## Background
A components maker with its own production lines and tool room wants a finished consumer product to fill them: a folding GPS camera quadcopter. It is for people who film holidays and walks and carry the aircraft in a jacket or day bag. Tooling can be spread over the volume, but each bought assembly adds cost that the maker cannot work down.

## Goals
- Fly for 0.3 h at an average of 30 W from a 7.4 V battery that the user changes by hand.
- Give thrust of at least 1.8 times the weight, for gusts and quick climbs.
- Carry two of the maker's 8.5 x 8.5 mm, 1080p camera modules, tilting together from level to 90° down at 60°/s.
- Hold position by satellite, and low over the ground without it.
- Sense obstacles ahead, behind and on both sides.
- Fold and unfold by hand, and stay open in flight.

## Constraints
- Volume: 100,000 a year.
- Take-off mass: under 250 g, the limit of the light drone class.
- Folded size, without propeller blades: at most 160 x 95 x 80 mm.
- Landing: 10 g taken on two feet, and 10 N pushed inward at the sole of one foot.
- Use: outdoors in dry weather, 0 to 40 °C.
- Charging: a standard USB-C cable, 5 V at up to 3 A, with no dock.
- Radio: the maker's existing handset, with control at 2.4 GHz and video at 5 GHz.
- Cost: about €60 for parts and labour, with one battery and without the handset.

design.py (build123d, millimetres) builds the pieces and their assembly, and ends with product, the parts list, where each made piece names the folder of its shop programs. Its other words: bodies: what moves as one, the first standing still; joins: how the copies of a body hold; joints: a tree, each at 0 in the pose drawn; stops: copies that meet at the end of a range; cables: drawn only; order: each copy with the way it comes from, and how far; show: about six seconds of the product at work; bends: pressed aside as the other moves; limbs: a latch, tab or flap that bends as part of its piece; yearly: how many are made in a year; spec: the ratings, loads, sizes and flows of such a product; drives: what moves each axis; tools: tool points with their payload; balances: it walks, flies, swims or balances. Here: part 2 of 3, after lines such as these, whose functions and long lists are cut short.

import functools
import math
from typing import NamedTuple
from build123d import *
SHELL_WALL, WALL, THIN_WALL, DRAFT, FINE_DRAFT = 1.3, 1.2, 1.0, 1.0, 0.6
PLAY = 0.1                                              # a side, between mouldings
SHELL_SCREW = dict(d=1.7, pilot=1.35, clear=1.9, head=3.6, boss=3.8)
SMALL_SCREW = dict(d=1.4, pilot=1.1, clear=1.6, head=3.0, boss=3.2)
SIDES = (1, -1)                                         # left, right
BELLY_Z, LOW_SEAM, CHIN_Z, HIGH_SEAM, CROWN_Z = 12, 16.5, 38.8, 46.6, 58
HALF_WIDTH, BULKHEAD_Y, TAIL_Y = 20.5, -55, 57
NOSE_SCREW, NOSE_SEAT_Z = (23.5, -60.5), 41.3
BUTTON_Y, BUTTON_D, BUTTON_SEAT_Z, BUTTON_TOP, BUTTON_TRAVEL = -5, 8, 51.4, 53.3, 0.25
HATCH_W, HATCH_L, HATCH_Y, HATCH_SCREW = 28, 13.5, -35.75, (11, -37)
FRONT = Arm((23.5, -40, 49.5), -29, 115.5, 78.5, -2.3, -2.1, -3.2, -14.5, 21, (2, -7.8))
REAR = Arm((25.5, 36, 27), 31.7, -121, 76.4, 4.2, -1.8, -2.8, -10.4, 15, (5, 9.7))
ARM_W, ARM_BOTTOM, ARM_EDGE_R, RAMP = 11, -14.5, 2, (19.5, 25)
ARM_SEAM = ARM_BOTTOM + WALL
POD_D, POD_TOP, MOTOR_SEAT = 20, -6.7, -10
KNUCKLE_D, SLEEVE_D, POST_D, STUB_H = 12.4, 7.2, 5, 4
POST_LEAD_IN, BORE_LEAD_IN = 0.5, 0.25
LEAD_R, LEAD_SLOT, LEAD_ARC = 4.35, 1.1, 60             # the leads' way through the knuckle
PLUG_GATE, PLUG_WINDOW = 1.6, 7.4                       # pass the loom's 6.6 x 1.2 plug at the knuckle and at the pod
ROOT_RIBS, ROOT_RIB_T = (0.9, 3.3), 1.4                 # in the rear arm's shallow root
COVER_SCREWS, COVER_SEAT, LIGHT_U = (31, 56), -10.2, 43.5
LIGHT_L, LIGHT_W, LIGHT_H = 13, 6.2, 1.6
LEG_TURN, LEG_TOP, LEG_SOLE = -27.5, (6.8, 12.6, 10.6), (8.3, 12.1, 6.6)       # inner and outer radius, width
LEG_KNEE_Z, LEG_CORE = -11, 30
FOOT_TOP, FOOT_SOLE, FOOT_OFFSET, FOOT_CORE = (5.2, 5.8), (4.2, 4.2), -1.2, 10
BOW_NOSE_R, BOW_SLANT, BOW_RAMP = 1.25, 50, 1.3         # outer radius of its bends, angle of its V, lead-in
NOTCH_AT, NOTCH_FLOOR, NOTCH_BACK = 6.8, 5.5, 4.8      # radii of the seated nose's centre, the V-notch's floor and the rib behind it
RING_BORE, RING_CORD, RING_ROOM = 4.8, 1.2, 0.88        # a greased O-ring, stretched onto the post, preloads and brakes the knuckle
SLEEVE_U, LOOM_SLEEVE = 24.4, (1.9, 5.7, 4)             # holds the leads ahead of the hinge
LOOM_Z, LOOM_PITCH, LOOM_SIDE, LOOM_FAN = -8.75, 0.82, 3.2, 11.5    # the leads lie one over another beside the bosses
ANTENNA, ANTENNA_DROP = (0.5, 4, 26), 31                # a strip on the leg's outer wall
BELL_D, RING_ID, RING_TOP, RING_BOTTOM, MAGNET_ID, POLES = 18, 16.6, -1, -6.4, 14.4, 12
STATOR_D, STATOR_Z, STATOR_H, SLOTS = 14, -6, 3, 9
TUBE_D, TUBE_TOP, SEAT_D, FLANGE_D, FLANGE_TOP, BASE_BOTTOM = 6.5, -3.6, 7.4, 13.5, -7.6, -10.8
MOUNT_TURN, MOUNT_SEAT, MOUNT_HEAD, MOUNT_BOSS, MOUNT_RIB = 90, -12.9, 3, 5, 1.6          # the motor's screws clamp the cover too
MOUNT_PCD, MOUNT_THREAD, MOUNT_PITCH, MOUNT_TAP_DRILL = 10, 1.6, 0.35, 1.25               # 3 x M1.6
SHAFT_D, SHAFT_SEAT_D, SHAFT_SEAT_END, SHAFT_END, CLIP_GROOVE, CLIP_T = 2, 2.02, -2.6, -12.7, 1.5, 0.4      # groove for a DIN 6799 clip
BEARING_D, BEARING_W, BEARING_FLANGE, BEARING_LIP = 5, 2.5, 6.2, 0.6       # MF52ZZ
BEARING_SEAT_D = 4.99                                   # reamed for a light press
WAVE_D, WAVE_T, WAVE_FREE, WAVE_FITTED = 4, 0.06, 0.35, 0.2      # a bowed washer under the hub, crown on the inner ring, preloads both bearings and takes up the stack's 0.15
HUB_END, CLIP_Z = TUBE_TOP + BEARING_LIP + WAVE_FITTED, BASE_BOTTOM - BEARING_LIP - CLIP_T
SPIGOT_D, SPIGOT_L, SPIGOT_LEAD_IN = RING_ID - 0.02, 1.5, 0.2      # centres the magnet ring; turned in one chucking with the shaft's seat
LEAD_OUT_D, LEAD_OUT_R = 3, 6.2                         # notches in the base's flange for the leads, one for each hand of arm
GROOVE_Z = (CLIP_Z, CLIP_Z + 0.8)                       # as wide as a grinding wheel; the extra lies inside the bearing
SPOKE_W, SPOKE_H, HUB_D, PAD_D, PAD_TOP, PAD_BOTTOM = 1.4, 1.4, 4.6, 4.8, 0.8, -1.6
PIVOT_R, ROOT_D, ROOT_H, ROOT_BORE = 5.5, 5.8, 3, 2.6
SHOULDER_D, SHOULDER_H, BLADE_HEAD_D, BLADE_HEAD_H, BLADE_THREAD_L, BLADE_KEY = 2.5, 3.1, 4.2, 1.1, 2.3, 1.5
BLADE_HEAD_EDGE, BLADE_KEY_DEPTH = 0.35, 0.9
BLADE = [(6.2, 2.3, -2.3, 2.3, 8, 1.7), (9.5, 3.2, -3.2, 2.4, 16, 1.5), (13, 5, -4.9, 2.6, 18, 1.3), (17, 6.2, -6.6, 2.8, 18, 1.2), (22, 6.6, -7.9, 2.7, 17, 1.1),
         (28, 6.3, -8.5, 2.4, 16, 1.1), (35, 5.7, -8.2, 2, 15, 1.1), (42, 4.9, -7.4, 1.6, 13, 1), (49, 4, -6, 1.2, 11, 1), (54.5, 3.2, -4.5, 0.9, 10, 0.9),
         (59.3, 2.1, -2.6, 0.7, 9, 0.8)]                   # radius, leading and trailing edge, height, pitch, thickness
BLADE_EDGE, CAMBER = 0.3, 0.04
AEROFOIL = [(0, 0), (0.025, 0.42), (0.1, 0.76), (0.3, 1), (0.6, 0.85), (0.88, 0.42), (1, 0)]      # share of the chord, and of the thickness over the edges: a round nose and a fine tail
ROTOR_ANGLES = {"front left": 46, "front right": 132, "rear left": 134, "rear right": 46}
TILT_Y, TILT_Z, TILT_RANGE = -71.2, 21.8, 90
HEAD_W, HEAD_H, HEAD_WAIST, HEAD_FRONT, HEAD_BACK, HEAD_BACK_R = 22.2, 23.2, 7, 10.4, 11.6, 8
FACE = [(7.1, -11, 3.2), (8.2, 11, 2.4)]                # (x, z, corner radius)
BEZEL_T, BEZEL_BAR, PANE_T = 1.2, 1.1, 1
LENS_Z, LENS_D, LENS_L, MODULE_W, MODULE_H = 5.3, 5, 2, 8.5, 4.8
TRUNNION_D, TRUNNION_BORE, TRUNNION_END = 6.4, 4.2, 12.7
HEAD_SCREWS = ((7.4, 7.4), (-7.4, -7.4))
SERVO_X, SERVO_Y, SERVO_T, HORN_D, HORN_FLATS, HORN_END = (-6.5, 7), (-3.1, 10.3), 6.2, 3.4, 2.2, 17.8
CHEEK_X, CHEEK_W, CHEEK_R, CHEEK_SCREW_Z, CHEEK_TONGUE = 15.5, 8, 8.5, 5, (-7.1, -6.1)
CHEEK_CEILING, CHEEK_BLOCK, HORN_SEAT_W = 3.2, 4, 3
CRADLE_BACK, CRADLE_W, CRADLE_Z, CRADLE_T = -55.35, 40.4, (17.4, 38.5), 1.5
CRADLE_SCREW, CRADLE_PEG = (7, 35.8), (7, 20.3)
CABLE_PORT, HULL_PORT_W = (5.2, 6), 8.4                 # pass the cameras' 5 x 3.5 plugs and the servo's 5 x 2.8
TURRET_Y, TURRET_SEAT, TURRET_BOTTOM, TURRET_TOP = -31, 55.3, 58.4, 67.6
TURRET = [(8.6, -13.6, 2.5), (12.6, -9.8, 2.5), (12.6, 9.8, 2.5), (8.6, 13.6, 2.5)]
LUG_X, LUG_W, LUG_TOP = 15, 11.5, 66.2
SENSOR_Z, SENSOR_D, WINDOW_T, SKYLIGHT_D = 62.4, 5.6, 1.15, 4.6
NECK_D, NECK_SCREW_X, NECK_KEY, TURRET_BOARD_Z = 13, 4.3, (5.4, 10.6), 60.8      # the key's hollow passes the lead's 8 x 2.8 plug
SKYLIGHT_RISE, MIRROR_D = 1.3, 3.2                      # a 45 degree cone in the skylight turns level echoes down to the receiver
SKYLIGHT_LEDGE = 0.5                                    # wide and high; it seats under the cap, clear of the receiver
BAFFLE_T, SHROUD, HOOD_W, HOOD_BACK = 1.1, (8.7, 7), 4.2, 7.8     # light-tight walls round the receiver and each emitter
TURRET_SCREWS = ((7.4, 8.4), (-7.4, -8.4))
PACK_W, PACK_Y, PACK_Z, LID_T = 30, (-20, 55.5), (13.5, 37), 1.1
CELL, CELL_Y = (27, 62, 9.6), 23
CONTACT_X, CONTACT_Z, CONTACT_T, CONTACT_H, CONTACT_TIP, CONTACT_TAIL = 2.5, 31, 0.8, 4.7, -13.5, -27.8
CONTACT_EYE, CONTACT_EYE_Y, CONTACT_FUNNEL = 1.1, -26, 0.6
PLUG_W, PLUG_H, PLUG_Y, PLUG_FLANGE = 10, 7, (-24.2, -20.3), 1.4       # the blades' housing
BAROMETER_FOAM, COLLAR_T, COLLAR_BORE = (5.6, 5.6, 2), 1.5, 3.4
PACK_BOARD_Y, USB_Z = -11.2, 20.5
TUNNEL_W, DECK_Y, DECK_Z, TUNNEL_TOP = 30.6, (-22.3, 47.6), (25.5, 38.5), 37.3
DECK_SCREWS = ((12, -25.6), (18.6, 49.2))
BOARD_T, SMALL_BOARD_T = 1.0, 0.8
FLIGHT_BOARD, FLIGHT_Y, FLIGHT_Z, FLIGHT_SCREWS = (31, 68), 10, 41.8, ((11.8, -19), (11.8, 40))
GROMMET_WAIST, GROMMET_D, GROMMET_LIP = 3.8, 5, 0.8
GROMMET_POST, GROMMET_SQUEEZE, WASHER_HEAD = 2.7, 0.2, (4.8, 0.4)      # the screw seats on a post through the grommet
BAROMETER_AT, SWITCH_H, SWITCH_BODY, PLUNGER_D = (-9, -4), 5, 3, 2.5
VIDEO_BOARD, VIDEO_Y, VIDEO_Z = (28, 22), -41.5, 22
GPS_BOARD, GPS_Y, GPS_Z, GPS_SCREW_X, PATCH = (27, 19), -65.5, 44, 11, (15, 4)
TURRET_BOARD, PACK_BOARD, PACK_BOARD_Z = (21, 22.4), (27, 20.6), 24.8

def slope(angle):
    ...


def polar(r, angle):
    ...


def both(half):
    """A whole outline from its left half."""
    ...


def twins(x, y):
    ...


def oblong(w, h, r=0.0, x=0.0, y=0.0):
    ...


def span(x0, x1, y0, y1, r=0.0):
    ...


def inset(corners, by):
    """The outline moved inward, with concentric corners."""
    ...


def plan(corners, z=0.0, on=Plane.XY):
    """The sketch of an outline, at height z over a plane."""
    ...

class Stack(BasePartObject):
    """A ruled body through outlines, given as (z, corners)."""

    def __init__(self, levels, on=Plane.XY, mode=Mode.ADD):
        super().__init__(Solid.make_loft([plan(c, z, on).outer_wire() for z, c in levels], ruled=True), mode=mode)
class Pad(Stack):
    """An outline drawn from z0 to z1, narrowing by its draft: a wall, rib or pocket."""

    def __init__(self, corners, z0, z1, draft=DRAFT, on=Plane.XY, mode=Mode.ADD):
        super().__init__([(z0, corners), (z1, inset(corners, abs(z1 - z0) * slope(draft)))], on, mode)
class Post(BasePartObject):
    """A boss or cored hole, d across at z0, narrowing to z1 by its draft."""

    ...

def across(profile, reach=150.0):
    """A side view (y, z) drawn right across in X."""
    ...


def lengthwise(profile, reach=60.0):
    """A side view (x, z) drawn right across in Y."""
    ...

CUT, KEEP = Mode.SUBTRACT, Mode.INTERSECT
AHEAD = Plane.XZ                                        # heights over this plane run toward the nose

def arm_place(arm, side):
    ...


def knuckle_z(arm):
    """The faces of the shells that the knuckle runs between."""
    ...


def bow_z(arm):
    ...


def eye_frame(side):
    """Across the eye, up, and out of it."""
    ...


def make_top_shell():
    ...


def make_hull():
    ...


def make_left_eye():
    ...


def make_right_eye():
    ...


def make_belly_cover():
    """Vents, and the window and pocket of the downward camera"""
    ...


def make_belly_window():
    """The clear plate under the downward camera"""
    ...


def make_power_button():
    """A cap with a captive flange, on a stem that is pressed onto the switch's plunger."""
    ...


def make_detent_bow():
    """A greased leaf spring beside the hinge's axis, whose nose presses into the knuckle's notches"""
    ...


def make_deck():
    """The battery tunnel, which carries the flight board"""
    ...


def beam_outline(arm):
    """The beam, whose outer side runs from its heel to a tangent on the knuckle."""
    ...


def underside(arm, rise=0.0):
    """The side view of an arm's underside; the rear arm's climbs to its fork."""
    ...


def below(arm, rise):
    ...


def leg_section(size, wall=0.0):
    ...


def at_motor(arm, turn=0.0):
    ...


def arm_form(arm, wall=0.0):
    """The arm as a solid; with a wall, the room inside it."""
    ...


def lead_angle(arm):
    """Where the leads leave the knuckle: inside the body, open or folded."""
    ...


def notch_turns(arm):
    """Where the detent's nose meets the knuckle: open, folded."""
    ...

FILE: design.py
@functools.cache
def make_arm(arm):
    """An open channel with the knuckle at one end and the motor's pod at the other."""
    with BuildPart() as part:
        add(arm_form(arm))
        add(arm_form(arm, WALL), mode=CUT)
        Post(SLEEVE_D + 0.1, ARM_SEAM, arm.root_top - WALL / 2, -FINE_DRAFT)
        if arm is REAR:                                                             # two ribs stiffen the shallow root
            (first, second), t, end = ROOT_RIBS, ROOT_RIB_T, COVER_SCREWS[0]
            Pad(span(2, end - 3, first, first + t), COVER_SEAT + WALL, arm.root_top - PLAY, -FINE_DRAFT)
            Pad([(1.6, first + t / 2, 0), (3.8, first + t / 2, 0), (5.2, second, 0), (end, second, 0), (end, second + t, 0), (4.4, second + t, 0), (1.6, first + t, 0)],
                COVER_SEAT + WALL, arm.root_top - 2 * PLAY, -FINE_DRAFT)
        with Locations(*notch_turns(arm)):                                          # ribs behind the detent's notches
            Pad(span(NOTCH_BACK, NOTCH_FLOOR + 0.1, -1.3, 1.3), arm.root_bottom, arm.root_top - WALL / 2, -FINE_DRAFT)
        add(below(arm, WALL), mode=CUT)
        Post(POST_D + 2 * PLAY, arm.root_top, ARM_BOTTOM, -FINE_DRAFT, mode=CUT)
        with BuildSketch(Plane.XY.offset(arm.root_top)):                            # slot for the leads
            SlotArc(Edge.make_circle(LEAD_R, Plane.XY, lead_angle(arm) - LEAD_ARC / 2, lead_angle(arm) + LEAD_ARC / 2), LEAD_SLOT)
        extrude(amount=-WALL, mode=CUT)
        Post(POST_D + 2 * PLAY + 2 * BORE_LEAD_IN, arm.root_top, arm.root_top - 2 * BORE_LEAD_IN, 45, mode=CUT)
        with Locations(Rot(0, 0, lead_angle(arm))):                                 # a gate from the bore to the slot: the plugs go through both, edgewise
            Pad(span(0, LEAD_R, -PLUG_GATE / 2, PLUG_GATE / 2), arm.root_top, ARM_SEAM, -FINE_DRAFT, mode=CUT)
        apex = NOTCH_AT - BOW_NOSE_R * math.sqrt(2)
        with Locations(*notch_turns(arm)):                                          # V-notches with flanks at 45 degrees
            Pad([(r, way * (r - apex), 0) for r, way in ((NOTCH_FLOOR, -1), (KNUCKLE_D / 2 + 0.3, -1), (KNUCKLE_D / 2 + 0.3, 1), (NOTCH_FLOOR, 1))],
                arm.root_bottom, 0, -FINE_DRAFT, mode=CUT)
        with Locations(*[(u, arm.offset) for u in COVER_SCREWS]):
            Post(SMALL_SCREW["boss"], COVER_SEAT + WALL, arm.top - WALL / 2, -DRAFT)
            Post(SMALL_SCREW["pilot"] + 0.05, COVER_SEAT + WALL, arm.top - WALL, mode=CUT)
        with Locations(at_motor(arm)):                                              # motor seat
            Post(POD_D - 2 * WALL - 0.2, MOTOR_SEAT, 0, -DRAFT, mode=CUT)
            Post(TUBE_D + PLAY, MOTOR_SEAT, ARM_SEAM, 0, mode=CUT)
            with PolarLocations(MOUNT_PCD / 2, 3, MOUNT_TURN):
                Post(MOUNT_THREAD + 0.2, MOTOR_SEAT, ARM_SEAM, 0, mode=CUT)
            Pad(span(-8, -6, -PLUG_WINDOW / 2, PLUG_WINDOW / 2, 0.7), MOTOR_SEAT, ARM_SEAM, 0, mode=CUT)      # window for the motor's leads and their plug
    return part.part


def leg_core(arm, grow=0.0):
    """The hollow of a leg, which houses an antenna, or of a foot."""
    sole = -arm.hinge[2]
    with BuildPart() as core:
        if arm is FRONT:
            share = LEG_CORE / (ARM_SEAM - sole)
            tip = [a + share * (b - a) for a, b in zip(LEG_TOP, LEG_SOLE)]
            with Locations(at_motor(arm, LEG_TURN)):
                Stack([(ARM_SEAM + 2, leg_section(LEG_TOP, WALL - 0.1 - grow)), (ARM_SEAM - LEG_CORE - grow, leg_section(tip, WALL - 0.1 - grow))])
        else:
            with Locations(at_motor(arm) * Pos(0, FOOT_OFFSET)):
                Stack([(z, inset(oblong(*size, 1.4), THIN_WALL - grow)) for z, size in ((ARM_SEAM + 2, FOOT_TOP), (ARM_SEAM - FOOT_CORE - grow, FOOT_SOLE))])
    return core.part


@functools.cache
def make_arm_cover(arm):
    """Closes the channel from below, and carries the leg or foot and the status light."""
    beam, sole, pod_floor = beam_outline(arm), -arm.hinge[2], MOTOR_SEAT - WALL
    with BuildPart() as cover:
        Stack([(ARM_BOTTOM, inset(beam, 0.9)), (ARM_SEAM, beam)] + [(arm.root_bottom + WALL, inset(beam, 0.07))] * (arm is REAR))
        Post(KNUCKLE_D - 0.1, arm.root_bottom + WALL, arm.root_bottom)
        add(lengthwise(underside(arm, WALL) + [(120, 0), (-20, 0)]), mode=CUT)
        add(below(arm, 0), mode=CUT)
        with Locations(at_motor(arm)):
            Post(MOUNT_PCD + MOUNT_RIB, pod_floor, ARM_SEAM, -DRAFT)                # a ring rib links the three bosses
            Post(MOUNT_PCD - MOUNT_RIB, pod_floor, ARM_SEAM, DRAFT, mode=CUT)
            Post(POD_D, ARM_SEAM, ARM_BOTTOM, 25)
            with PolarLocations(MOUNT_PCD / 2, 3, MOUNT_TURN):
                Post(MOUNT_BOSS, pod_floor, ARM_SEAM, -DRAFT)
            Post(BEARING_FLANGE + 0.6, pod_floor, pod_floor - 0.5, DRAFT, mode=CUT)
        if arm is FRONT:
            with Locations(at_motor(arm, LEG_TURN)):
                Pad(span(MOUNT_PCD / 2 - 0.5, LEG_TOP[0] + 0.9, -2.8, 2.8, 1), pod_floor, ARM_SEAM, -DRAFT)      # carries the leg's moment to the nearest boss
                Stack([(ARM_SEAM, leg_section(LEG_TOP)), (sole + 0.6, leg_section(LEG_SOLE)), (sole, leg_section(LEG_SOLE, 0.5))])
        else:
            with Locations(at_motor(arm) * Pos(0, FOOT_OFFSET)):
                Stack([(ARM_BOTTOM, oblong(*FOOT_TOP, 1)), (sole + 0.4, oblong(*FOOT_SOLE, 1)), (sole, inset(oblong(*FOOT_SOLE, 1), 0.35))])
        add(leg_core(arm), mode=CUT)
        with Locations(at_motor(arm)), PolarLocations(MOUNT_PCD / 2, 3, MOUNT_TURN):
            Post(MOUNT_HEAD + 2 * PLAY, MOUNT_SEAT, ARM_BOTTOM, -DRAFT, mode=CUT)
            Post(MOUNT_THREAD + 0.2, MOUNT_SEAT, pod_floor, 0, mode=CUT)
        for way in (1, -1):                                                         # locating lips
            v = arm.offset + way * (ARM_W / 2 - WALL - PLAY)
            Pad(span(RAMP[1] + 2, arm.length - POD_D / 2, v - way * 0.9, v), ARM_SEAM, ARM_SEAM + 1)
        with Locations(*[(u, arm.offset) for u in COVER_SCREWS]):
            Post(SMALL_SCREW["head"] + 2 * THIN_WALL, COVER_SEAT + WALL, ARM_SEAM, -DRAFT)
            Post(SMALL_SCREW["head"], COVER_SEAT, ARM_BOTTOM, -DRAFT, mode=CUT)
            Post(SMALL_SCREW["clear"], ARM_BOTTOM, COVER_SEAT + WALL, 0, mode=CUT)
        Pad(oblong(LIGHT_L - 2, LIGHT_W - 1.6, 1.5, LIGHT_U, arm.offset), ARM_BOTTOM, ARM_SEAM, 0, mode=CUT)
        Post(POST_D + 2 * PLAY, ARM_BOTTOM, 0, 0, mode=CUT)
        Post(POST_D + 2 * PLAY + 2 * BORE_LEAD_IN, arm.root_bottom, arm.root_bottom + 2 * BORE_LEAD_IN, 45, mode=CUT)
    return cover.part


def other_hand(left, plane=Plane.XZ):
    with BuildPart() as right:
        mirror(left, about=plane)
    return right.part


def make_front_left_arm():
    return make_arm(FRONT)


def make_front_right_arm():
    return other_hand(make_arm(FRONT))


def make_rear_left_arm():
    return make_arm(REAR)


def make_rear_right_arm():
    return other_hand(make_arm(REAR))


def make_front_left_cover():
    return make_arm_cover(FRONT)


def make_front_right_cover():
    return other_hand(make_arm_cover(FRONT))


def make_rear_left_cover():
    return make_arm_cover(REAR)


def make_rear_right_cover():
    return other_hand(make_arm_cover(REAR))


def make_light_lens():
    """A small clear tub that the light board closes"""
    with BuildPart() as lens:
        Pad(oblong(LIGHT_L, LIGHT_W, 1), 0, LIGHT_H)
        Pad(inset(oblong(LIGHT_L - 2, LIGHT_W - 1.6, 1.5), PLAY / 2), 0, -WALL)
        Pad(oblong(LIGHT_L - 4, LIGHT_W - 2.6, 0.6), LIGHT_H, 0.3, mode=CUT)
    return lens.part


# ================================================================ motors and blades
def make_motor_base():
    """Flange, stator seat and bearing tube"""
    with BuildPart() as base:
        with BuildSketch(Plane.XZ):
            with BuildLine():
                Polyline((BEARING_SEAT_D / 2, BASE_BOTTOM), (TUBE_D / 2, BASE_BOTTOM), (TUBE_D / 2, MOTOR_SEAT), (FLANGE_D / 2, MOTOR_SEAT), (FLANGE_D / 2, FLANGE_TOP),
                         (SEAT_D / 2, FLANGE_TOP), (SEAT_D / 2, STATOR_Z), (TUBE_D / 2, STATOR_Z), (TUBE_D / 2, TUBE_TOP), (BEARING_SEAT_D / 2, TUBE_TOP), close=True)
            make_face()
        revolve(axis=Axis.Z)
        ends = base.edges().filter_by(GeomType.CIRCLE).group_by(Axis.Z)
        chamfer(ends[0] + ends[-1], 0.2)
        with PolarLocations(MOUNT_PCD / 2, 3):
            Post(MOUNT_THREAD, MOTOR_SEAT, FLANGE_TOP, 0, mode=CUT)
        with BuildSketch(Plane.XY.offset(MOTOR_SEAT)):
            with PolarLocations(LEAD_OUT_R + LEAD_OUT_D / 2, 2, MOUNT_TURN):
                SlotCenterToCenter(LEAD_OUT_D, LEAD_OUT_D)
        extrude(amount=FLANGE_TOP - MOTOR_SEAT, mode=CUT)
    return base.part


def bell_casting(stock=0.3):
    """The bell cap before it is turned and drilled: rim, skirt, hub, four spokes and the two blade pads."""
    with BuildPart() as cap:
        Post(BELL_D, RING_TOP, 0, 3)
        Post(BELL_D, RING_TOP, RING_TOP - SPIGOT_L, 10)
        Post(RING_ID - 2.2, RING_TOP, RING_TOP - SPIGOT_L, -3, mode=CUT)
        Post(RING_ID - 2.2, RING_TOP, 0, -25, mode=CUT)
        with PolarLocations(0, 2, angular_range=180):
            Pad(oblong(RING_ID - 0.8, SPOKE_W), RING_TOP, 0, 3)
            Pad(oblong(RING_ID - 0.8, SPOKE_W), RING_TOP, -SPOKE_H, 3)
        Post(HUB_D, RING_TOP, 0, 3)
        Post(HUB_D, RING_TOP, HUB_END - stock, 3)
        with Locations(*twins(PIVOT_R, 0)):
            Post(PAD_D, RING_TOP, PAD_TOP, 3)
            Post(PAD_D, RING_TOP, PAD_BOTTOM, 3)
    return cap.part


def make_bell_cap():
    with BuildPart() as cap:
        add(bell_casting(0))
        with BuildSketch(Plane.XZ):                                                 # the turned spigot and its shoulder
            r, end = SPIGOT_D / 2, RING_TOP - SPIGOT_L
            Polygon((r, RING_TOP), (r, end + SPIGOT_LEAD_IN), (r - SPIGOT_LEAD_IN, end), (BELL_D, end), (BELL_D, RING_TOP), align=None)
        revolve(axis=Axis.Z, mode=CUT)
        Hole(SHAFT_D / 2)
        with Locations(*twins(PIVOT_R, 0)):
            Hole(MOUNT_THREAD / 2)
    return cap.part


def make_motor_shaft():
    with BuildPart() as shaft:
        Post(SHAFT_SEAT_D, 0, SHAFT_SEAT_END, 0)
        Post(SHAFT_D, SHAFT_SEAT_END, SHAFT_END, 0)
        ends = shaft.edges().filter_by(GeomType.CIRCLE).sort_by(Axis.Z)
        chamfer([ends[0], ends[-1]], 0.2)
        Post(SHAFT_D + 1, *GROOVE_Z, 0, mode=CUT)
        Post(CLIP_GROOVE, *GROOVE_Z, 0)
    return shaft.part


def blade_line(row, hand, face=0):
    """Points of a blade section from nose to tail, about the pivot: its upper face (1), lower face (-1) or camber line."""
    r, lead, trail, z, pitch, thickness = row
    chord, points = lead - trail, []
    for along, full in AEROFOIL:
        y = lead - along * chord
        camber, half = 4 * CAMBER * chord * along * (1 - along), (BLADE_EDGE + full * (thickness - BLADE_EDGE)) / 2
        points.append(Vector(r - PIVOT_R, hand * y, z + y * slope(pitch) + camber + face * half))
    return points


def make_blade(hand):
    """A twisted and tapered aerofoil; hand 1 lifts when it turns anticlockwise, seen from above."""
    sections, steps = [], list(range(len(AEROFOIL)))
    for row in BLADE:
        upper, lower = (blade_line(row, hand, face) for face in (1, -1))
        sections.append(Face(Wire([Edge.make_spline(upper, parameters=steps), Edge.make_line(upper[-1], lower[-1]),
                                   Edge.make_spline(lower[::-1], parameters=steps), Edge.make_line(lower[0], upper[0])])))
    with BuildPart() as blade:
        loft(sections)
        Post(ROOT_D, PAD_TOP, PAD_TOP + ROOT_H, 0)
        Hole(ROOT_BORE / 2)
    return blade.part


def make_anticlockwise_blade():
    return make_blade(1)


def make_clockwise_blade():
    return make_blade(-1)


def make_blade_screw():
    """A shoulder screw that bottoms on the bell; z = 0 is its shoulder."""
    with BuildPart() as screw:
        Post(BLADE_HEAD_D, SHOULDER_H, SHOULDER_H + BLADE_HEAD_H, 0)
        chamfer(screw.edges().sort_by(Axis.Z)[-1], BLADE_HEAD_EDGE)
        Post(SHOULDER_D, 0, SHOULDER_H, 0)
        Post(MOUNT_THREAD, 0, -BLADE_THREAD_L, 0)
        with BuildSketch(Plane.XY.offset(SHOULDER_H + BLADE_HEAD_H)):
            RegularPolygon(BLADE_KEY / 2, 6, major_radius=False)
        extrude(amount=-BLADE_KEY_DEPTH, mode=CUT)
    return screw.part


# ================================================================ camera
def head_girth(wall=0.0):
    return inset(both([(HEAD_W / 2, -HEAD_H / 2, 2), (HEAD_W / 2, HEAD_H / 2, 2)]), wall)


def head_front_form(wall=0.0):
    with BuildPart() as form:
        Stack([(-wall, head_girth(wall)), (HEAD_WAIST - 0.3 * wall, head_girth(wall + 0.15)),
               (HEAD_FRONT - wall, [(x - math.copysign(0.3 * wall, x), z - math.copysign(0.9 * wall, z), r - wall) for x, z, r in both(FACE)])], AHEAD)
    return form.part


def head_back_form(wall=0.0):
    top = HEAD_H / 2 - wall
    with BuildPart() as form:
        Pad(head_girth(wall), wall, -HEAD_BACK - 1, DRAFT, AHEAD)
        extrude(plan([(-2, -top - 0.5, 0), (HEAD_BACK - wall, -top + 0.6, HEAD_BACK_R - wall), (HEAD_BACK - wall, top - 0.6, HEAD_BACK_R - wall), (-2, top + 0.5, 0)], 0, Plane.YZ),
                amount=HEAD_W, both=True, mode=KEEP)
    return form.part


def half_trunnions(keep):
    with BuildPart() as halves:
        for side in SIDES:
            Post(TRUNNION_D + 1.6, side * (HEAD_W / 2 - 0.8), side * (CHEEK_X - CHEEK_W / 2 - PLAY), 0, Plane.YZ)
            Post(TRUNNION_D, side * (HEAD_W / 2 - 0.8), side * TRUNNION_END, 0, Plane.YZ)
        split(bisect_by=AHEAD, keep=keep)
    return halves.part


def make_head_front():
    with BuildPart() as head:
        add(head_front_form())
        add(head_front_form(WALL), mode=CUT)
        add(half_trunnions(Keep.TOP))
        Post(TRUNNION_BORE, -HORN_END, HORN_END, 0, Plane.YZ, CUT)
        with Locations(*[(x, 0, z) for x, z in HEAD_SCREWS]):
            Post(SMALL_SCREW["boss"] - 0.2, 0, HEAD_WAIST + 1, -FINE_DRAFT, AHEAD)
            Post(SMALL_SCREW["pilot"], 0, HEAD_WAIST, 0, AHEAD, CUT)
        for x, z in HEAD_SCREWS:                                                    # webs that carry the bosses to the front wall
            Stack([(HEAD_WAIST + 1, oblong(3.1, 3.1, 1.5, x, z)), (HEAD_FRONT - WALL / 2, oblong(1.9, 3.3, 0.9, x * 0.9, z))], AHEAD)
        with Locations((0, 0, LENS_Z), (0, 0, -LENS_Z)):
            Post(LENS_D + PLAY, HEAD_FRONT - WALL, HEAD_FRONT, 0, AHEAD, CUT)
    return head.part


def make_head_back():
    """With the pocket of the tilt servo"""
    with BuildPart() as fittings:
        pocket = span(SERVO_X[0] - PLAY / 2, SERVO_X[1] + PLAY / 2, -SERVO_T / 2 - PLAY / 2, SERVO_T / 2 + PLAY / 2)
        Pad(inset(pocket, -THIN_WALL - 0.1), -4, -HEAD_BACK, -FINE_DRAFT, AHEAD)
        Pad(pocket, -SERVO_Y[1], 0, -FINE_DRAFT, AHEAD, CUT)
        for x, z in HEAD_SCREWS:                                                    # corner blocks round the screws' wells
            Pad(span(x * 0.65, x * 2, z * 0.53, z * 2, 1), 0, -HEAD_BACK, -FINE_DRAFT, AHEAD)
        add(head_back_form(WALL / 2), mode=KEEP)
    with BuildPart() as head:
        add(head_back_form())
        add(head_back_form(WALL), mode=CUT)
        add([fittings.part, half_trunnions(Keep.BOTTOM)])
        Post(TRUNNION_BORE, -HORN_END, HORN_END, 0, Plane.YZ, CUT)
        with Locations(*[(x, 0, z) for x, z in HEAD_SCREWS]):
            Post(SMALL_SCREW["head"], -1.5, -HEAD_BACK, -FINE_DRAFT, AHEAD, CUT)
            Post(SMALL_SCREW["clear"], 0, -2, 0, AHEAD, CUT)
    return head.part


def pane_outline(way):
    """The upper (1) or lower (-1) opening of the bezel."""
    (x0, z0, r0), (x1, z1, r1) = FACE
    edge, waist = 0.25 + BEZEL_BAR, (x0 + x1) / 2
    x, z, r = (x1, z1, r1) if way > 0 else (x0, z0, r0)
    return both([(waist - edge, way * 0.65, 1), (x - edge, z - way * edge, r - edge + 0.3)])


def make_bezel():
    with BuildPart() as bezel:
        Pad(inset(both(FACE), 0.25), HEAD_FRONT, HEAD_FRONT + BEZEL_T, 3, AHEAD)
        for way in (1, -1):
            Pad(pane_outline(way), HEAD_FRONT, HEAD_FRONT + BEZEL_T, -DRAFT, AHEAD, CUT)
    return bezel.part


def make_pane(way):
    """The glossy black plate round a lens."""
    with BuildPart() as pane:
        Pad(inset(pane_outline(way), PLAY / 2), HEAD_FRONT, HEAD_FRONT + PANE_T, DRAFT, AHEAD)
        with Locations((0, 0, way * LENS_Z)):
            Post(LENS_D + PLAY, HEAD_FRONT, HEAD_FRONT + PANE_T, -15, AHEAD, CUT)
    return pane.part


def make_upper_pane():
    return make_pane(1)


def make_lower_pane():
    return make_pane(-1)


CRADLE_DEPTH = TILT_Y - CRADLE_BACK                     # the cradle's back, as a height over the tilt axis


def cheek_relief():
    """The cheeks' undersides rise toward the hull."""
    return across([(0, -CHEEK_R - 3), (0, -CHEEK_R - 0.01), (5.5, -CHEEK_R + 0.7), (-CRADLE_DEPTH - CRADLE_T, CRADLE_Z[0] - TILT_Z), (20, CRADLE_Z[0] - TILT_Z + 0.1), (20, -CHEEK_R - 3)])


def cheek_cores(grow=0.0):
    """Pockets from behind, over the cheeks' hollows"""
    with BuildPart() as cores:
        for side in SIDES:
            pocket = span(side * CHEEK_X - 2.9, side * CHEEK_X + 2.9, CHEEK_CEILING + THIN_WALL, CHEEK_R - THIN_WALL, 0.4)
            Pad(inset(pocket, -grow), CRADLE_DEPTH - 1, -CHEEK_BLOCK + grow, FINE_DRAFT, AHEAD)
    return cores.part


def make_cradle():
    """A back plate with two hollow cheeks, drawn about the tilt axis."""
    plate = CRADLE_DEPTH + CRADLE_T
    with BuildPart() as cradle:
        Pad(span(-CRADLE_W / 2, CRADLE_W / 2, CRADLE_Z[0] - TILT_Z, CRADLE_Z[1] - TILT_Z, 1), CRADLE_DEPTH, plate, DRAFT, AHEAD)
        for side in SIDES:
            x = side * CHEEK_X
            Stack([(0, oblong(CHEEK_W, 2 * CHEEK_R, 0.7, x)), (plate, span(x - CHEEK_W / 2 - 0.25, x + CHEEK_W / 2 + 0.25, -CHEEK_R, CHEEK_R + 1.5, 0.7))], AHEAD)
            w = CHEEK_W / 2 - THIN_WALL
            Stack([(z, span(x - w + by, x + w - by, low, CHEEK_CEILING - by, 0.4)) for z, by, low in ((0, 0, -CHEEK_R + 1.1), (-5.5, 0.08, -CHEEK_R + 1.9), (plate, 0.2, -3.1))], AHEAD, CUT)
            with Locations((x, 0, CHEEK_SCREW_Z)):
                Post(SMALL_SCREW["pilot"], 0, -CHEEK_BLOCK, 0, AHEAD, CUT)
        add([cheek_relief(), cheek_cores()], mode=CUT)
        with Locations((CHEEK_X, 0)):                                               # the servo's output is screwed flat onto this seat
            Pad(span(-HORN_SEAT_W / 2, HORN_SEAT_W / 2, -HORN_D / 2, CHEEK_CEILING + 0.2), -HORN_FLATS / 2, plate, -FINE_DRAFT, AHEAD)
            Post(SMALL_SCREW["pilot"], -HORN_FLATS / 2, -HORN_FLATS / 2 - 4.6, 0, AHEAD, CUT)
        for side in SIDES:
            Post(TRUNNION_D + 2 * PLAY, side * HEAD_W / 2, side * (TRUNNION_END + PLAY), 0, Plane.YZ, CUT)
        Pad(oblong(*CABLE_PORT, 0.6, -CHEEK_X), CRADLE_DEPTH, plate, 0, AHEAD, CUT)
        for at in (CRADLE_SCREW, CRADLE_PEG):                                       # lands that bear on the hull's leaning bulkhead
            with Locations(*[(x, 0, z - TILT_Z) for x, z in twins(*at)]):
                Post(SMALL_SCREW["boss"] + 0.6, CRADLE_DEPTH, TILT_Y - BULKHEAD_Y + (at[1] + 2 - LOW_SEAM) * slope(FINE_DRAFT), 10, AHEAD)
        with Locations(*[(x, 0, z - TILT_Z) for x, z in twins(*CRADLE_SCREW)]):
            Post(SMALL_SCREW["boss"] + 0.2, plate, plate + 4, FINE_DRAFT, AHEAD)
            Post(SMALL_SCREW["pilot"], CRADLE_DEPTH - 1, plate + 4, 0, AHEAD, CUT)
        with Locations(*[(x, 0, z - TILT_Z) for x, z in twins(*CRADLE_PEG)]):
            Post(2, CRADLE_DEPTH, CRADLE_DEPTH - 1.5, DRAFT, AHEAD)
    return cradle.part


def cheek_form(wall=0.0):
    with BuildPart() as form:
        Post(2 * (CHEEK_R - wall), -CHEEK_W / 2 + wall, CHEEK_W / 2 - wall, 0, Plane.YZ)
        fillet(form.edges().filter_by(GeomType.CIRCLE), 0.7 if not wall else 0.3)
        Pad(oblong(CHEEK_W - 2 * wall - 0.02, 3 * CHEEK_R), 0, CHEEK_R + 1, FINE_DRAFT, AHEAD, KEEP)
    return form.part


def make_cheek_cap(side):
    """Closes a cheek and its trunnion bearing; drawn about the middle of the cheek."""
    with BuildPart() as boss:
        with Locations((0, 0, CHEEK_SCREW_Z)):
            Pad(span(-CHEEK_W / 2, CHEEK_W / 2, -2.4, 4), 0, CHEEK_R, -FINE_DRAFT, AHEAD)
        Pad(span(-CHEEK_W / 2, CHEEK_W / 2, -CHEEK_R, CHEEK_TONGUE[1]), 0, CHEEK_R, -FINE_DRAFT, AHEAD)
        add(cheek_form(THIN_WALL / 2), mode=KEEP)
    with BuildPart() as cap:
        add(cheek_form())
        add(cheek_form(WALL), mode=CUT)
        add(boss.part)
        Pad(span(-CHEEK_W / 2 + THIN_WALL + PLAY, CHEEK_W / 2 - THIN_WALL - PLAY, *CHEEK_TONGUE, 0.3), 0, -1.2, FINE_DRAFT, AHEAD)      # locating tongue
        Post(TRUNNION_D + 2 * PLAY, -CHEEK_W / 2, TRUNNION_END + PLAY - CHEEK_X, 0, Plane.YZ, CUT)
        with Locations((0, 0, CHEEK_SCREW_Z)):
            Post(SMALL_SCREW["head"], 1.5, CHEEK_R, -FINE_DRAFT, AHEAD, CUT)
            Post(SMALL_SCREW["clear"], 0, 2, 0, AHEAD, CUT)
        if side < 0:
            mirror(about=Plane.YZ, mode=Mode.REPLACE)
    return cap.part


def make_left_cheek_cap():
    return make_cheek_cap(1)


def make_right_cheek_cap():
    return make_cheek_cap(-1)


# ================================================================ obstacle turret
SENSOR_FACES = [(LUG_X, 90), (LUG_X, -90), (-TURRET[0][1], 0), (-TURRET[0][1], 180)]      # distance from the axis; turn from straight ahead


def turret_form(wall=0.0):
    low, body, lugs = TURRET_BOTTOM - wall, inset(both(TURRET), wall), inset(oblong(2 * LUG_X, LUG_W, 1.6), wall)
    with BuildPart() as form:
        Stack([(low, body), (TURRET_TOP - 0.6 - wall, inset(body, 0.15)), (TURRET_TOP - wall, inset(body, 0.7))])
        Stack([(low, lugs), (LUG_TOP - 0.5 - wall, inset(lugs, 0.13)), (LUG_TOP - wall, inset(lugs, 0.55))])
    return form.part

def sensor_arch(grow=0.0, drop=0.0):
    r = SENSOR_D / 2 + grow
    return both([(r + 0.15, TURRET_BOTTOM - drop, 0), (r, SENSOR_Z + r, r - 0.1)])


def sensor_notches():
    with BuildPart() as notches:
        for reach, turn in SENSOR_FACES:
            with Locations(Rot(0, 0, turn)):
                Pad(sensor_arch(PLAY / 2, 1), reach - 2, reach + 3, 0, AHEAD)
    return notches.part


def baffles():
    """A shroud round the receiver and a hood over each emitter; the screws draw the board up against them"""
    board, ceiling = TURRET_BOARD_Z + SMALL_BOARD_T, TURRET_TOP - THIN_WALL / 2
    with BuildPart() as walls:
        Pad(inset(oblong(*SHROUD, 1), -BAFFLE_T), board, ceiling, -FINE_DRAFT)
        for reach, turn in SENSOR_FACES:
            mouth, back = reach - WINDOW_T - THIN_WALL - 3 * PLAY, HOOD_BACK if reach < LUG_X else SHROUD[0] / 2 + BAFFLE_T
            with Locations(Rot(0, 0, turn)):
                Pad(span(-HOOD_W / 2 - BAFFLE_T, HOOD_W / 2 + BAFFLE_T, -mouth, BAFFLE_T - back), board, ceiling, -FINE_DRAFT)
                Pad(span(-HOOD_W / 2, HOOD_W / 2, -mouth - 1, -back), board, ceiling, FINE_DRAFT, mode=CUT)
        Pad(oblong(*SHROUD, 1), board, ceiling, FINE_DRAFT, mode=CUT)
        add(turret_form(THIN_WALL / 2), mode=KEEP)
    return walls.part


def make_turret_cap():
    with BuildPart() as cap:
        add(turret_form())
        add(turret_form(THIN_WALL), mode=CUT)
        add(sensor_notches(), mode=CUT)
        with Locations(*TURRET_SCREWS):
            Post(SMALL_SCREW["boss"], TURRET_BOARD_Z + SMALL_BOARD_T, TURRET_TOP - THIN_WALL / 2, -FINE_DRAFT)
            Post(SMALL_SCREW["pilot"], TURRET_BOARD_Z, TURRET_TOP - THIN_WALL, 0, mode=CUT)
        add(baffles())
        Post(SKYLIGHT_D + PLAY, TURRET_TOP, TURRET_TOP - THIN_WALL, 0, mode=CUT)
    return cap.part


def make_turret_base():
    """Floor, neck and key"""
    top = TURRET_BOTTOM + THIN_WALL
    with BuildPart() as base:
        Pad(inset(both(TURRET), WINDOW_T + PLAY / 2), top, TURRET_BOTTOM)
        Pad(inset(oblong(2 * LUG_X, LUG_W, 1.6), WINDOW_T + PLAY / 2), top, TURRET_BOTTOM)
        Post(NECK_D - 0.3, TURRET_BOTTOM, TURRET_SEAT, DRAFT)
        Pad(inset(oblong(*NECK_KEY, 1), PLAY), TURRET_SEAT, TURRET_SEAT - 1.5)
        Post(NECK_D - 0.3 - 2 * THIN_WALL, top, TURRET_SEAT + THIN_WALL, DRAFT, mode=CUT)
        Pad(inset(oblong(*NECK_KEY, 1.3), THIN_WALL + PLAY), top, TURRET_SEAT - 1.5, FINE_DRAFT, mode=CUT)
        with Locations(*twins(NECK_SCREW_X, 0)):
            Post(SMALL_SCREW["boss"], top, TURRET_SEAT + THIN_WALL / 2, -FINE_DRAFT)
            Post(SMALL_SCREW["pilot"], top, TURRET_SEAT, 0, mode=CUT)
        with Locations(*TURRET_SCREWS):
            Post(SMALL_SCREW["boss"] + 0.4, top, TURRET_BOARD_Z)
            Post(SMALL_SCREW["clear"], TURRET_BOARD_Z, TURRET_BOTTOM, 0, mode=CUT)
    return base.part


def make_sensor_window():
    """An infrared window with a round lens; z = 0 at the cap's outer face."""
    with BuildPart() as window:
        Pad(sensor_arch(), -WINDOW_T, 0, DRAFT)
        with Locations((0, SENSOR_Z)):
            Post(SENSOR_D - 0.3, 0, 0.7, 20)
        Pad(oblong(SENSOR_D + 2, 3, 0.5, y=SENSOR_Z + 0.9), -WINDOW_T, -WINDOW_T - THIN_WALL)      # flange behind the wall
    return window.part


def make_skylight():
    """The infrared receiver's window and all-round mirror; z = 0 under the cap's top."""
    with BuildPart() as window:
        Post(SKYLIGHT_D + 2 * SKYLIGHT_LEDGE, 0, -SKYLIGHT_LEDGE)
        top = THIN_WALL + SKYLIGHT_RISE
        Post(SKYLIGHT_D, 0, top)
        Post(MIRROR_D, top, top - MIRROR_D / 2 + 0.1, 45, mode=CUT)
    return window.part


# ================================================================ circuit boards, bare
FLIGHT_HOLES = [p for x, y in FLIGHT_SCREWS for p in twins(x, y - FLIGHT_Y)]
VIDEO_HOLES = twins(HATCH_SCREW[0], HATCH_SCREW[1] - VIDEO_Y)
GPS_HOLES = twins(GPS_SCREW_X, 0)
BOARD_R, TURRET_BOARD_R = 1.5, 3
# Where the leads end, on each board
FLIGHT_PLUGS = {"battery": (-2.4, -31.2), "turret": (0, -26.2), "GPS": (0, -20.7), "link": (8.5, -13.7), "antenna": (-9, -8.7)}
MOTOR_PLUG_X, MOTOR_PLUG_Y, MOTOR_PLUG_PITCH = 11.6, (-21.7, 22.8), 1.2
VIDEO_PLUGS = {"link": (4.2, 7.5), "servo": (-4.2, 7.5), "upper camera": (-9.8, -1.3), "lower camera": (-7.5, -7), "flow": (9.8, -1.3), "antenna": (10.5, -7.5)}
GPS_PLUG, TURRET_HOLES_Y, LIGHT_HOLES_X, CELL_TABS = (0, -5.8), -5.6, -3.4, ((-8.5, 3.3), (3, 0.9), (-8.5, -6.8))
THERMISTOR_HOLES = (7.6, 8.4)


def board_blank(size, thickness, holes=(), d=0.0, r=BOARD_R):
    with BuildPart() as board:
        with BuildSketch():
            RectangleRounded(*size, r)
        extrude(amount=thickness)
        if holes:
            with Locations(*holes):
                Hole(d / 2)
    return board.part


def make_flight_board():
    return board_blank(FLIGHT_BOARD, BOARD_T, FLIGHT_HOLES, GROMMET_WAIST)


def make_video_board():
    return board_blank(VIDEO_BOARD, BOARD_T, VIDEO_HOLES, SMALL_SCREW["clear"])


def make_gps_board():
    return board_blank(GPS_BOARD, SMALL_BOARD_T, GPS_HOLES, SMALL_SCREW["clear"])


def make_turret_board():
    return board_blank(TURRET_BOARD, SMALL_BOARD_T, TURRET_SCREWS, SMALL_SCREW["clear"], TURRET_BOARD_R)


def make_battery_board():
    return board_blank(PACK_BOARD, BOARD_T)


def make_light_board():
    return board_blank((LIGHT_L, LIGHT_W), SMALL_BOARD_T)


def make_barometer_collar():
    """Adhesive on both faces, it stands round the barometer and holds the foam clear of its port"""
    with BuildPart() as collar:
        Box(*BAROMETER_FOAM[:2], COLLAR_T, align=(Align.CENTER, Align.CENTER, Align.MIN))
        Hole(COLLAR_BORE / 2)
    return collar.part


def make_barometer_foam():
    """Bare open-cell foam that keeps the rotors' draught off the barometer"""
    with BuildPart() as foam:
        Box(*BAROMETER_FOAM, align=(Align.CENTER, Align.CENTER, Align.MIN))
    return foam.part


# ================================================================ bought parts
def make_tapping_screw(d, length):
    """A pan head with a cross recess; z = 0 under the head."""
    head_d, head_h, point = 1.9 * d, 0.83 * d, 0.8 * d
    with BuildPart() as screw:
        Post(head_d, 0, head_h, 0)
        chamfer(screw.edges().sort_by(Axis.Z)[-1], 0.4 * head_h)
        Post(d, 0, point - length, 0)
        Post(d, point - length, -length, 27)
        with PolarLocations(0, 2, angular_range=180):
            Pad(oblong(0.55 * head_d, 0.13 * head_d), head_h, 0.4 * head_h, 0, mode=CUT)
    return screw.part


def make_washer_head_screw(d, length):
    with BuildPart() as screw:
        add(make_tapping_screw(d, length))
        Post(WASHER_HEAD[0], 0, WASHER_HEAD[1], 0)
    return screw.part


def make_motor_screw():
    """A socket cap screw; z = 0 under the head."""
    with BuildPart() as screw:
        Post(MOUNT_HEAD, 0, MOUNT_THREAD, 0)
        Post(MOUNT_THREAD, 0, -5, 0)
        chamfer([screw.edges().sort_by(Axis.Z)[k] for k in (0, -1)], 0.15)
        with BuildSketch(Plane.XY.offset(MOUNT_THREAD)):
            RegularPolygon(BLADE_KEY / 2, 6, major_radius=False)
        extrude(amount=-BLADE_KEY_DEPTH, mode=CUT)
    return screw.part


def make_ring(outer, inner, z0, z1):
    with BuildPart() as ring:
        Post(outer, z0, z1, 0)
        Hole(inner / 2)
    return ring.part


def make_outer_ring():
    """With its shields; z = 0 under its flange."""
    with BuildPart() as ring:
        Post(BEARING_D, BEARING_LIP - BEARING_W, 0, 0)
        Post(BEARING_FLANGE, 0, BEARING_LIP, 0)
        Hole(1.65)
        for z, way in ((BEARING_LIP, -1), (BEARING_LIP - BEARING_W, 1)):
            Post(BEARING_D - 0.6, z, z + way * 0.15, 0, mode=CUT)
    return ring.part


def make_clip():
    with BuildPart() as clip:
        add(make_ring(4, CLIP_GROOVE, 0, CLIP_T))
        Stack([(z, [(0, -0.62, 0), (0.6, -0.62, 0), (2.2, -1.1, 0), (2.2, 1.1, 0), (0.6, 0.62, 0), (0, 0.62, 0)]) for z in (0, CLIP_T)], mode=CUT)
    return clip.part


def make_hinge_ring():
    with BuildPart() as ring:
        Torus((RING_BORE + RING_CORD) / 2, RING_CORD / 2)
    return ring.part


def make_loom_sleeve():
    w, h, length = LOOM_SLEEVE
    with BuildPart() as sleeve:
        Pad(oblong(w, h, 0.7), 0, length, 0, Plane.YZ)
        Pad(inset(oblong(w, h, 0.7), 0.4), 0, length, 0, Plane.YZ, CUT)
    return sleeve.part


def make_stator_core():
    with BuildPart() as core:
        with BuildSketch(Plane.XY.offset(STATOR_Z)):
            Circle(STATOR_D / 2)
            Circle(STATOR_D / 2 - 0.5, mode=CUT)
            with PolarLocations(STATOR_D / 2, SLOTS, 180 / SLOTS):
                Rectangle(2, 1, mode=CUT)
            with PolarLocations(5.2, SLOTS):
                Rectangle(2.9, 1.3)
            Circle(4.1)
            Circle(TUBE_D / 2 + 0.02, mode=CUT)
        extrude(amount=STATOR_H)
        Post(TUBE_D + 0.44, STATOR_Z, STATOR_Z + 0.3, 45, mode=CUT)
    return core.part


def make_stator_winding():
    """Nine coils and the ring of wire that links them."""
    with BuildPart() as winding:
        with PolarLocations(0, SLOTS):
            Pad(oblong(2.7, STATOR_H + 1.9, 0.9, y=STATOR_Z + STATOR_H / 2), 4.15, 6.3, 0, Plane.YZ)
            Pad(oblong(1.3, STATOR_H, y=STATOR_Z + STATOR_H / 2), 4, 6.4, 0, Plane.YZ, CUT)
        add(make_ring(9, 7.8, STATOR_Z - 0.7, STATOR_Z - 0.1))
    return winding.part


def make_magnet_ring():
    """A steel band lined with twelve magnets."""
    with BuildPart() as ring:
        with BuildSketch(Plane.XY.offset(RING_BOTTOM)):
            Circle(RING_ID / 2)
            Circle(MAGNET_ID / 2, mode=CUT)
            with PolarLocations(RING_ID / 2, POLES):
                Rectangle(3, 0.6, mode=CUT)
        extrude(amount=STATOR_H + 0.8)
        add(make_ring(BELL_D, RING_ID, RING_BOTTOM, RING_TOP))
    return ring.part


def make_camera_module():
    """Sensor, holder and lens, looking along +Z; z = 0 at the lens holder's shoulder."""
    with BuildPart() as module:
        Pad(oblong(MODULE_W, MODULE_W, 0.5), -MODULE_H, 0, 0)
        Post(LENS_D, 0, LENS_L, 0)
        Post(LENS_D - 0.8, LENS_L, LENS_L - 0.6, 55, mode=CUT)
        with Locations((0, 0, LENS_L - 2)):
            Sphere(1.8)
    return module.part


def make_servo_case():
    with BuildPart() as case:
        Pad(span(*SERVO_Y, -SERVO_T / 2, SERVO_T / 2, 0.5), *SERVO_X, 0, Plane.YZ)
        Post(SERVO_T - 0.4, SERVO_X[1], SERVO_X[1] + 2.2, 0, Plane.YZ)
        Post(HORN_D + 0.06, SERVO_X[1] - 2, SERVO_X[1] + 2.2, 0, Plane.YZ, CUT)
    return case.part


def make_servo_output():
    """The spline and its flatted, cross-drilled extension, drawn as one"""
    with BuildPart() as output:
        Post(HORN_D, SERVO_X[1] - 1.95, HORN_END, 0, Plane.YZ)
        for way in (1, -1):
            Pad(span(TRUNNION_END + 1, HORN_END, -HORN_D, HORN_D), way * HORN_FLATS / 2, way * HORN_D, 0, AHEAD, CUT)
        with Locations((CHEEK_X, 0)):
            Post(SMALL_SCREW["d"] + PLAY, -HORN_D, HORN_D, 0, AHEAD, CUT)
    return output.part


def make_block(w, length, h, r=0.3):
    with BuildPart() as block:
        Pad(oblong(w, length, r), 0, h, 0)
    return block.part


def make_switch_body():
    with BuildPart() as body:
        Pad(oblong(4.5, 4.5, 0.3), 0, SWITCH_BODY, 0)
        Post(PLUNGER_D + PLAY, SWITCH_BODY, SWITCH_BODY - 1.2 - BUTTON_TRAVEL, 0, mode=CUT)
    return body.part


def make_switch_plunger():
    with BuildPart() as plunger:
        Post(PLUNGER_D, SWITCH_BODY - 1.2, SWITCH_H, 0)
        chamfer(plunger.edges().sort_by(Axis.Z)[-1], 0.2)
    return plunger.part


def make_grommet():
    with BuildPart() as grommet:
        Post(GROMMET_WAIST, 0, BOARD_T, 0)
        Post(GROMMET_D, 0, -GROMMET_LIP, 15)
        Post(GROMMET_D, BOARD_T, BOARD_T + GROMMET_LIP, 15)
        Hole(GROMMET_POST / 2)
    return grommet.part


def make_receptacle():
    with BuildPart() as socket:
        Pad(oblong(10, 7, 0.5), 0, 6.5, 0)
        with Locations(*twins(CONTACT_X, 0)):
            slot = oblong(CONTACT_T, CONTACT_H + 0.3)
            Pad(slot, 6.5, 0.6, 0, mode=CUT)
            Stack([(6.5, inset(slot, -CONTACT_FUNNEL)), (5.5, slot)], mode=CUT)
    return socket.part


def make_contact_housing():
    """The receptacle's mate; its two flanges straddle the deck's front wall."""
    (back, front), wall = PLUG_Y, (DECK_Y[0] - 2 * PLAY, DECK_Y[0] + WALL + PLAY / 2)
    flange = span(-PLUG_W / 2 - PLUG_FLANGE, PLUG_W / 2 + PLUG_FLANGE, CONTACT_Z - PLUG_H / 2, CONTACT_Z + PLUG_H / 2 + PLUG_FLANGE, 0.5)
    with BuildPart() as housing:
        Pad(oblong(PLUG_W, PLUG_H, 0.5, y=CONTACT_Z), -back, -front, 0, AHEAD)
        Pad(flange, -wall[0], THIN_WALL - wall[0], 0, AHEAD)
        Pad(flange, -wall[1], -front, 0, AHEAD)
        for x, z in twins(CONTACT_X, CONTACT_Z):
            Pad(oblong(CONTACT_T, CONTACT_H, 0, x, z), -back, -front, 0, AHEAD, CUT)
    return housing.part


def make_battery_blade():
    """A flat contact with a pointed tip and an eye for its lead."""
    section = oblong(CONTACT_T, CONTACT_H)
    with BuildPart() as blade:
        Stack([(-CONTACT_TAIL, section), (1 - CONTACT_TIP, section), (-CONTACT_TIP, oblong(0.3, CONTACT_H - 1.2))], AHEAD)
        with Locations((0, CONTACT_EYE_Y)):
            Post(CONTACT_EYE, -CONTACT_T, CONTACT_T, 0, Plane.YZ, CUT)
    return blade.part


def make_charge_socket():
    """USB-C: mouth 8.34 x 2.56."""
    with BuildPart() as socket:
        Pad(oblong(8.94, 3.16, 1.5), 0, 6.5, 0)
        Pad(oblong(8.34, 2.56, 1.2), 6.5, 0.3, 0, mode=CUT)
        Pad(oblong(6.7, 0.7), 0, 4.8, 0)
    return socket.part


# ================================================================ places
CORNERS = {"front left": (FRONT, 1), "front right": (FRONT, -1), "rear left": (REAR, 1), "rear right": (REAR, -1)}
SPIN = {"front left": 1, "front right": -1, "rear left": -1, "rear right": 1}       # 1: anticlockwise from above
UPSIDE_DOWN, FROM_AHEAD, FROM_BEHIND = Rot(180, 0, 0), Rot(90, 0, 0), Rot(-90, 0, 0)
ARM_AT = {name: arm_place(*corner) for name, corner in CORNERS.items()}
MOTOR_AT = {name: ARM_AT[name] * Pos(arm.length, side * arm.offset) for name, (arm, side) in CORNERS.items()}
MOUNT_AT = [MOTOR_AT[name] * Rot(0, 0, side * MOUNT_TURN) for name, (_, side) in CORNERS.items()]
ROTOR_AT = {name: Location(tuple(at.position), (0, 0, ROTOR_ANGLES[name])) for name, at in MOTOR_AT.items()}
PIVOT_AT = {(name, k): at * Rot(0, 0, 180 * k) * Pos(PIVOT_R, 0) for name, at in ROTOR_AT.items() for k in (0, 1)}
LIGHT_AT = {name: ARM_AT[name] * Pos(LIGHT_U, side * arm.offset, ARM_SEAM) for name, (arm, side) in CORNERS.items()}
SLEEVE_AT = [ARM_AT[name] * Pos(SLEEVE_U, side * (arm.offset + math.copysign(LOOM_SIDE, arm.offset)), LOOM_Z + 1.5 * LOOM_PITCH) for name, (arm, side) in CORNERS.items()]
LEG_LEAN = math.degrees(math.atan((LEG_TOP[1] - LEG_SOLE[1]) / (ARM_SEAM + FRONT.hinge[2]) * LEG_CORE / (LEG_CORE + 2)))
ANTENNA_AT = [MOTOR_AT[name] * Rot(0, 0, side * LEG_TURN) * Pos(LEG_TOP[1] - WALL + 0.1, 0, ARM_SEAM + 2) * Rot(0, LEG_LEAN, 0) * Pos(-ANTENNA[0] / 2, 0, -ANTENNA_DROP)
              for name, (arm, side) in CORNERS.items() if arm is FRONT]
BEARING_AT = [at * end for at in MOTOR_AT.values() for end in (Pos(0, 0, TUBE_TOP), Pos(0, 0, BASE_BOTTOM) * UPSIDE_DOWN)]
HEAD_AT, TURRET_AT = Pos(0, TILT_Y, TILT_Z), Pos(0, TURRET_Y)
PACK_BOARD_AT = Pos(0, PACK_BOARD_Y, PACK_BOARD_Z) * FROM_AHEAD
FLIGHT_TOP, CELL_Z = FLIGHT_Z + BOARD_T, PACK_Z[0] + THIN_WALL
CELL_TOP = CELL_Z + 2 * CELL[2]

if __name__ == "__main__":
    bow, lens, light, base, cap, shaft = make_detent_bow(), make_light_lens(), make_light_board(), make_motor_base(), make_bell_cap(), make_motor_shaft()
    core, winding, magnets, clip, module, grommet = make_stator_core(), make_stator_winding(), make_magnet_ring(), make_clip(), make_camera_module(), make_grommet()
    outer_ring, inner_ring = make_outer_ring(), make_ring(3.2, SHAFT_D, BEARING_LIP - BEARING_W, BEARING_LIP)
    blades, blade_screw, contact, window = {hand: make_blade(hand) for hand in (1, -1)}, make_blade_screw(), make_battery_blade(), make_sensor_window()
    motor_screw, cell = make_motor_screw(), make_block(*CELL, 1)
    hinge_ring, sleeve, antenna = make_hinge_ring(), make_loom_sleeve(), make_block(*ANTENNA, 0)
    long_shell, short_shell = (make_tapping_screw(SHELL_SCREW["d"], length) for length in (10, 6))
    board_screw, wave_washer = make_washer_head_screw(SMALL_SCREW["d"], 4), make_ring(WAVE_D, SHAFT_D + PLAY, 0, WAVE_FITTED)
    screw_4, screw_5, screw_6 = (make_tapping_screw(SMALL_SCREW["d"], length) for length in (4, 5, 6))
    assembly = Compound(children=[
        Location() * make_hull(),  # Hull-1
        Location() * make_top_shell(),  # Top shell-1
        Location() * make_deck(),  # Deck-1
        Location() * make_belly_cover(),  # Belly cover-1
        Pos(0, HATCH_Y, BELLY_Z + WALL) * make_belly_window(),  # Belly window-1
        eye_frame(1).location * make_left_eye(),  # Left eye-1
        eye_frame(-1).location * make_right_eye(),  # Right eye-1
        Pos(0, BUTTON_Y) * make_power_button(),  # Power button-1
        *[Location((side * arm.hinge[0], arm.hinge[1], bow_z(arm)), (0, 0, 90 - 90 * side)) * bow for arm, side in CORNERS.values()],  # Detent bow
        *[Pos(x, y, knuckle_z(arm)[0] - WALL) * UPSIDE_DOWN * long_shell for arm in (FRONT, REAR) for x, y in twins(*arm.hinge[:2])],  # Hinge screw
        *[ARM_AT[name] * Pos(0, 0, arm.root_top + RING_ROOM / 2) * hinge_ring for name, (arm, side) in CORNERS.items()],  # Hinge ring
        *[Pos(x, y, NOSE_SEAT_Z) * UPSIDE_DOWN * short_shell for x, y in twins(*NOSE_SCREW)],  # Nose screw
        *[Pos(x, y, DECK_Z[0] + WALL) * screw_5 for at in DECK_SCREWS for x, y in twins(*at)],  # Deck screw
        *[Pos(x, y, BELLY_Z + WALL) * UPSIDE_DOWN * screw_5 for x, y in twins(*HATCH_SCREW)],  # Belly screw

        ARM_AT["front left"] * make_front_left_arm(),  # Front left arm-1
        ARM_AT["front right"] * make_front_right_arm(),  # Front right arm-1
        ARM_AT["rear left"] * make_rear_left_arm(),  # Rear left arm-1
        ARM_AT["rear right"] * make_rear_right_arm(),  # Rear right arm-1
        ARM_AT["front left"] * make_front_left_cover(),  # Front left cover-1
        ARM_AT["front right"] * make_front_right_cover(),  # Front right cover-1
        ARM_AT["rear left"] * make_rear_left_cover(),  # Rear left cover-1
        ARM_AT["rear right"] * make_rear_right_cover(),  # Rear right cover-1
        *[ARM_AT[name] * Pos(u, side * arm.offset, COVER_SEAT) * UPSIDE_DOWN * screw_5 for name, (arm, side) in CORNERS.items() for u in COVER_SCREWS],  # Cover screw
        *[at * sleeve for at in SLEEVE_AT],  # Cable sleeve
        *[at * antenna for at in ANTENNA_AT],  # Antenna
        *[at * lens for at in LIGHT_AT.values()],  # Light lens
        *[at * Pos(0, 0, LIGHT_H + SMALL_BOARD_T) * UPSIDE_DOWN * light for at in LIGHT_AT.values()],  # Light board

        *[at * base for at in MOUNT_AT],  # Motor base
        *[at * Pos(*polar(MOUNT_PCD / 2, 120 * k), MOUNT_SEAT) * UPSIDE_DOWN * motor_screw for at in MOUNT_AT for k in range(3)],  # Motor screw
        *[at * Rot(0, 0, 180) * core for at in MOTOR_AT.values()],  # Stator core
        *[at * Rot(0, 0, 180) * winding for at in MOTOR_AT.values()],  # Stator winding
        *[at * outer_ring for at in BEARING_AT],  # Bearing outer ring
        *[at * inner_ring for at in BEARING_AT],  # Bearing inner ring
        *[at * Pos(0, 0, HUB_END - WAVE_FITTED) * wave_washer for at in ROTOR_AT.values()],  # Wave washer
        *[at * shaft for at in ROTOR_AT.values()],  # Motor shaft
        *[at * cap for at in ROTOR_AT.values()],  # Bell cap
        *[at * magnets for at in ROTOR_AT.values()],  # Magnet ring
        *[at * Pos(0, 0, CLIP_Z) * clip for at in ROTOR_AT.values()],  # Shaft clip
        *[at * blades[1] for (name, k), at in PIVOT_AT.items() if SPIN[name] > 0],  # Anticlockwise blade
        *[at * blades[-1] for (name, k), at in PIVOT_AT.items() if SPIN[name] < 0],  # Clockwise blade
        *[at * Pos(0, 0, PAD_TOP) * blade_screw for at in PIVOT_AT.values()],  # Blade screw

        HEAD_AT * make_cradle(),  # Cradle-1
        HEAD_AT * Pos(CHEEK_X, 0) * make_left_cheek_cap(),  # Left cheek cap-1
        HEAD_AT * Pos(-CHEEK_X, 0) * make_right_cheek_cap(),  # Right cheek cap-1
        *[HEAD_AT * Pos(x, -1.5, z) * FROM_AHEAD * screw_5 for x, z in twins(CHEEK_X, CHEEK_SCREW_Z)],  # Cheek screw
        *[Pos(x, BULKHEAD_Y + SHELL_WALL - 0.18, z) * FROM_BEHIND * screw_6 for x, z in twins(*CRADLE_SCREW)],  # Cradle screw
        HEAD_AT * make_head_front(),  # Head front-1
        HEAD_AT * make_head_back(),  # Head back-1
        *[HEAD_AT * Pos(x, 1.5, z) * FROM_BEHIND * screw_5 for x, z in HEAD_SCREWS],  # Head screw
        HEAD_AT * make_bezel(),  # Bezel-1
        HEAD_AT * make_upper_pane(),  # Upper pane-1
        HEAD_AT * make_lower_pane(),  # Lower pane-1
        *[HEAD_AT * Pos(0, WALL - HEAD_FRONT, way * LENS_Z) * FROM_AHEAD * module for way in (1, -1)],  # Camera module
        HEAD_AT * make_servo_case(),  # Servo case-1
        HEAD_AT * make_servo_output(),  # Servo output-1
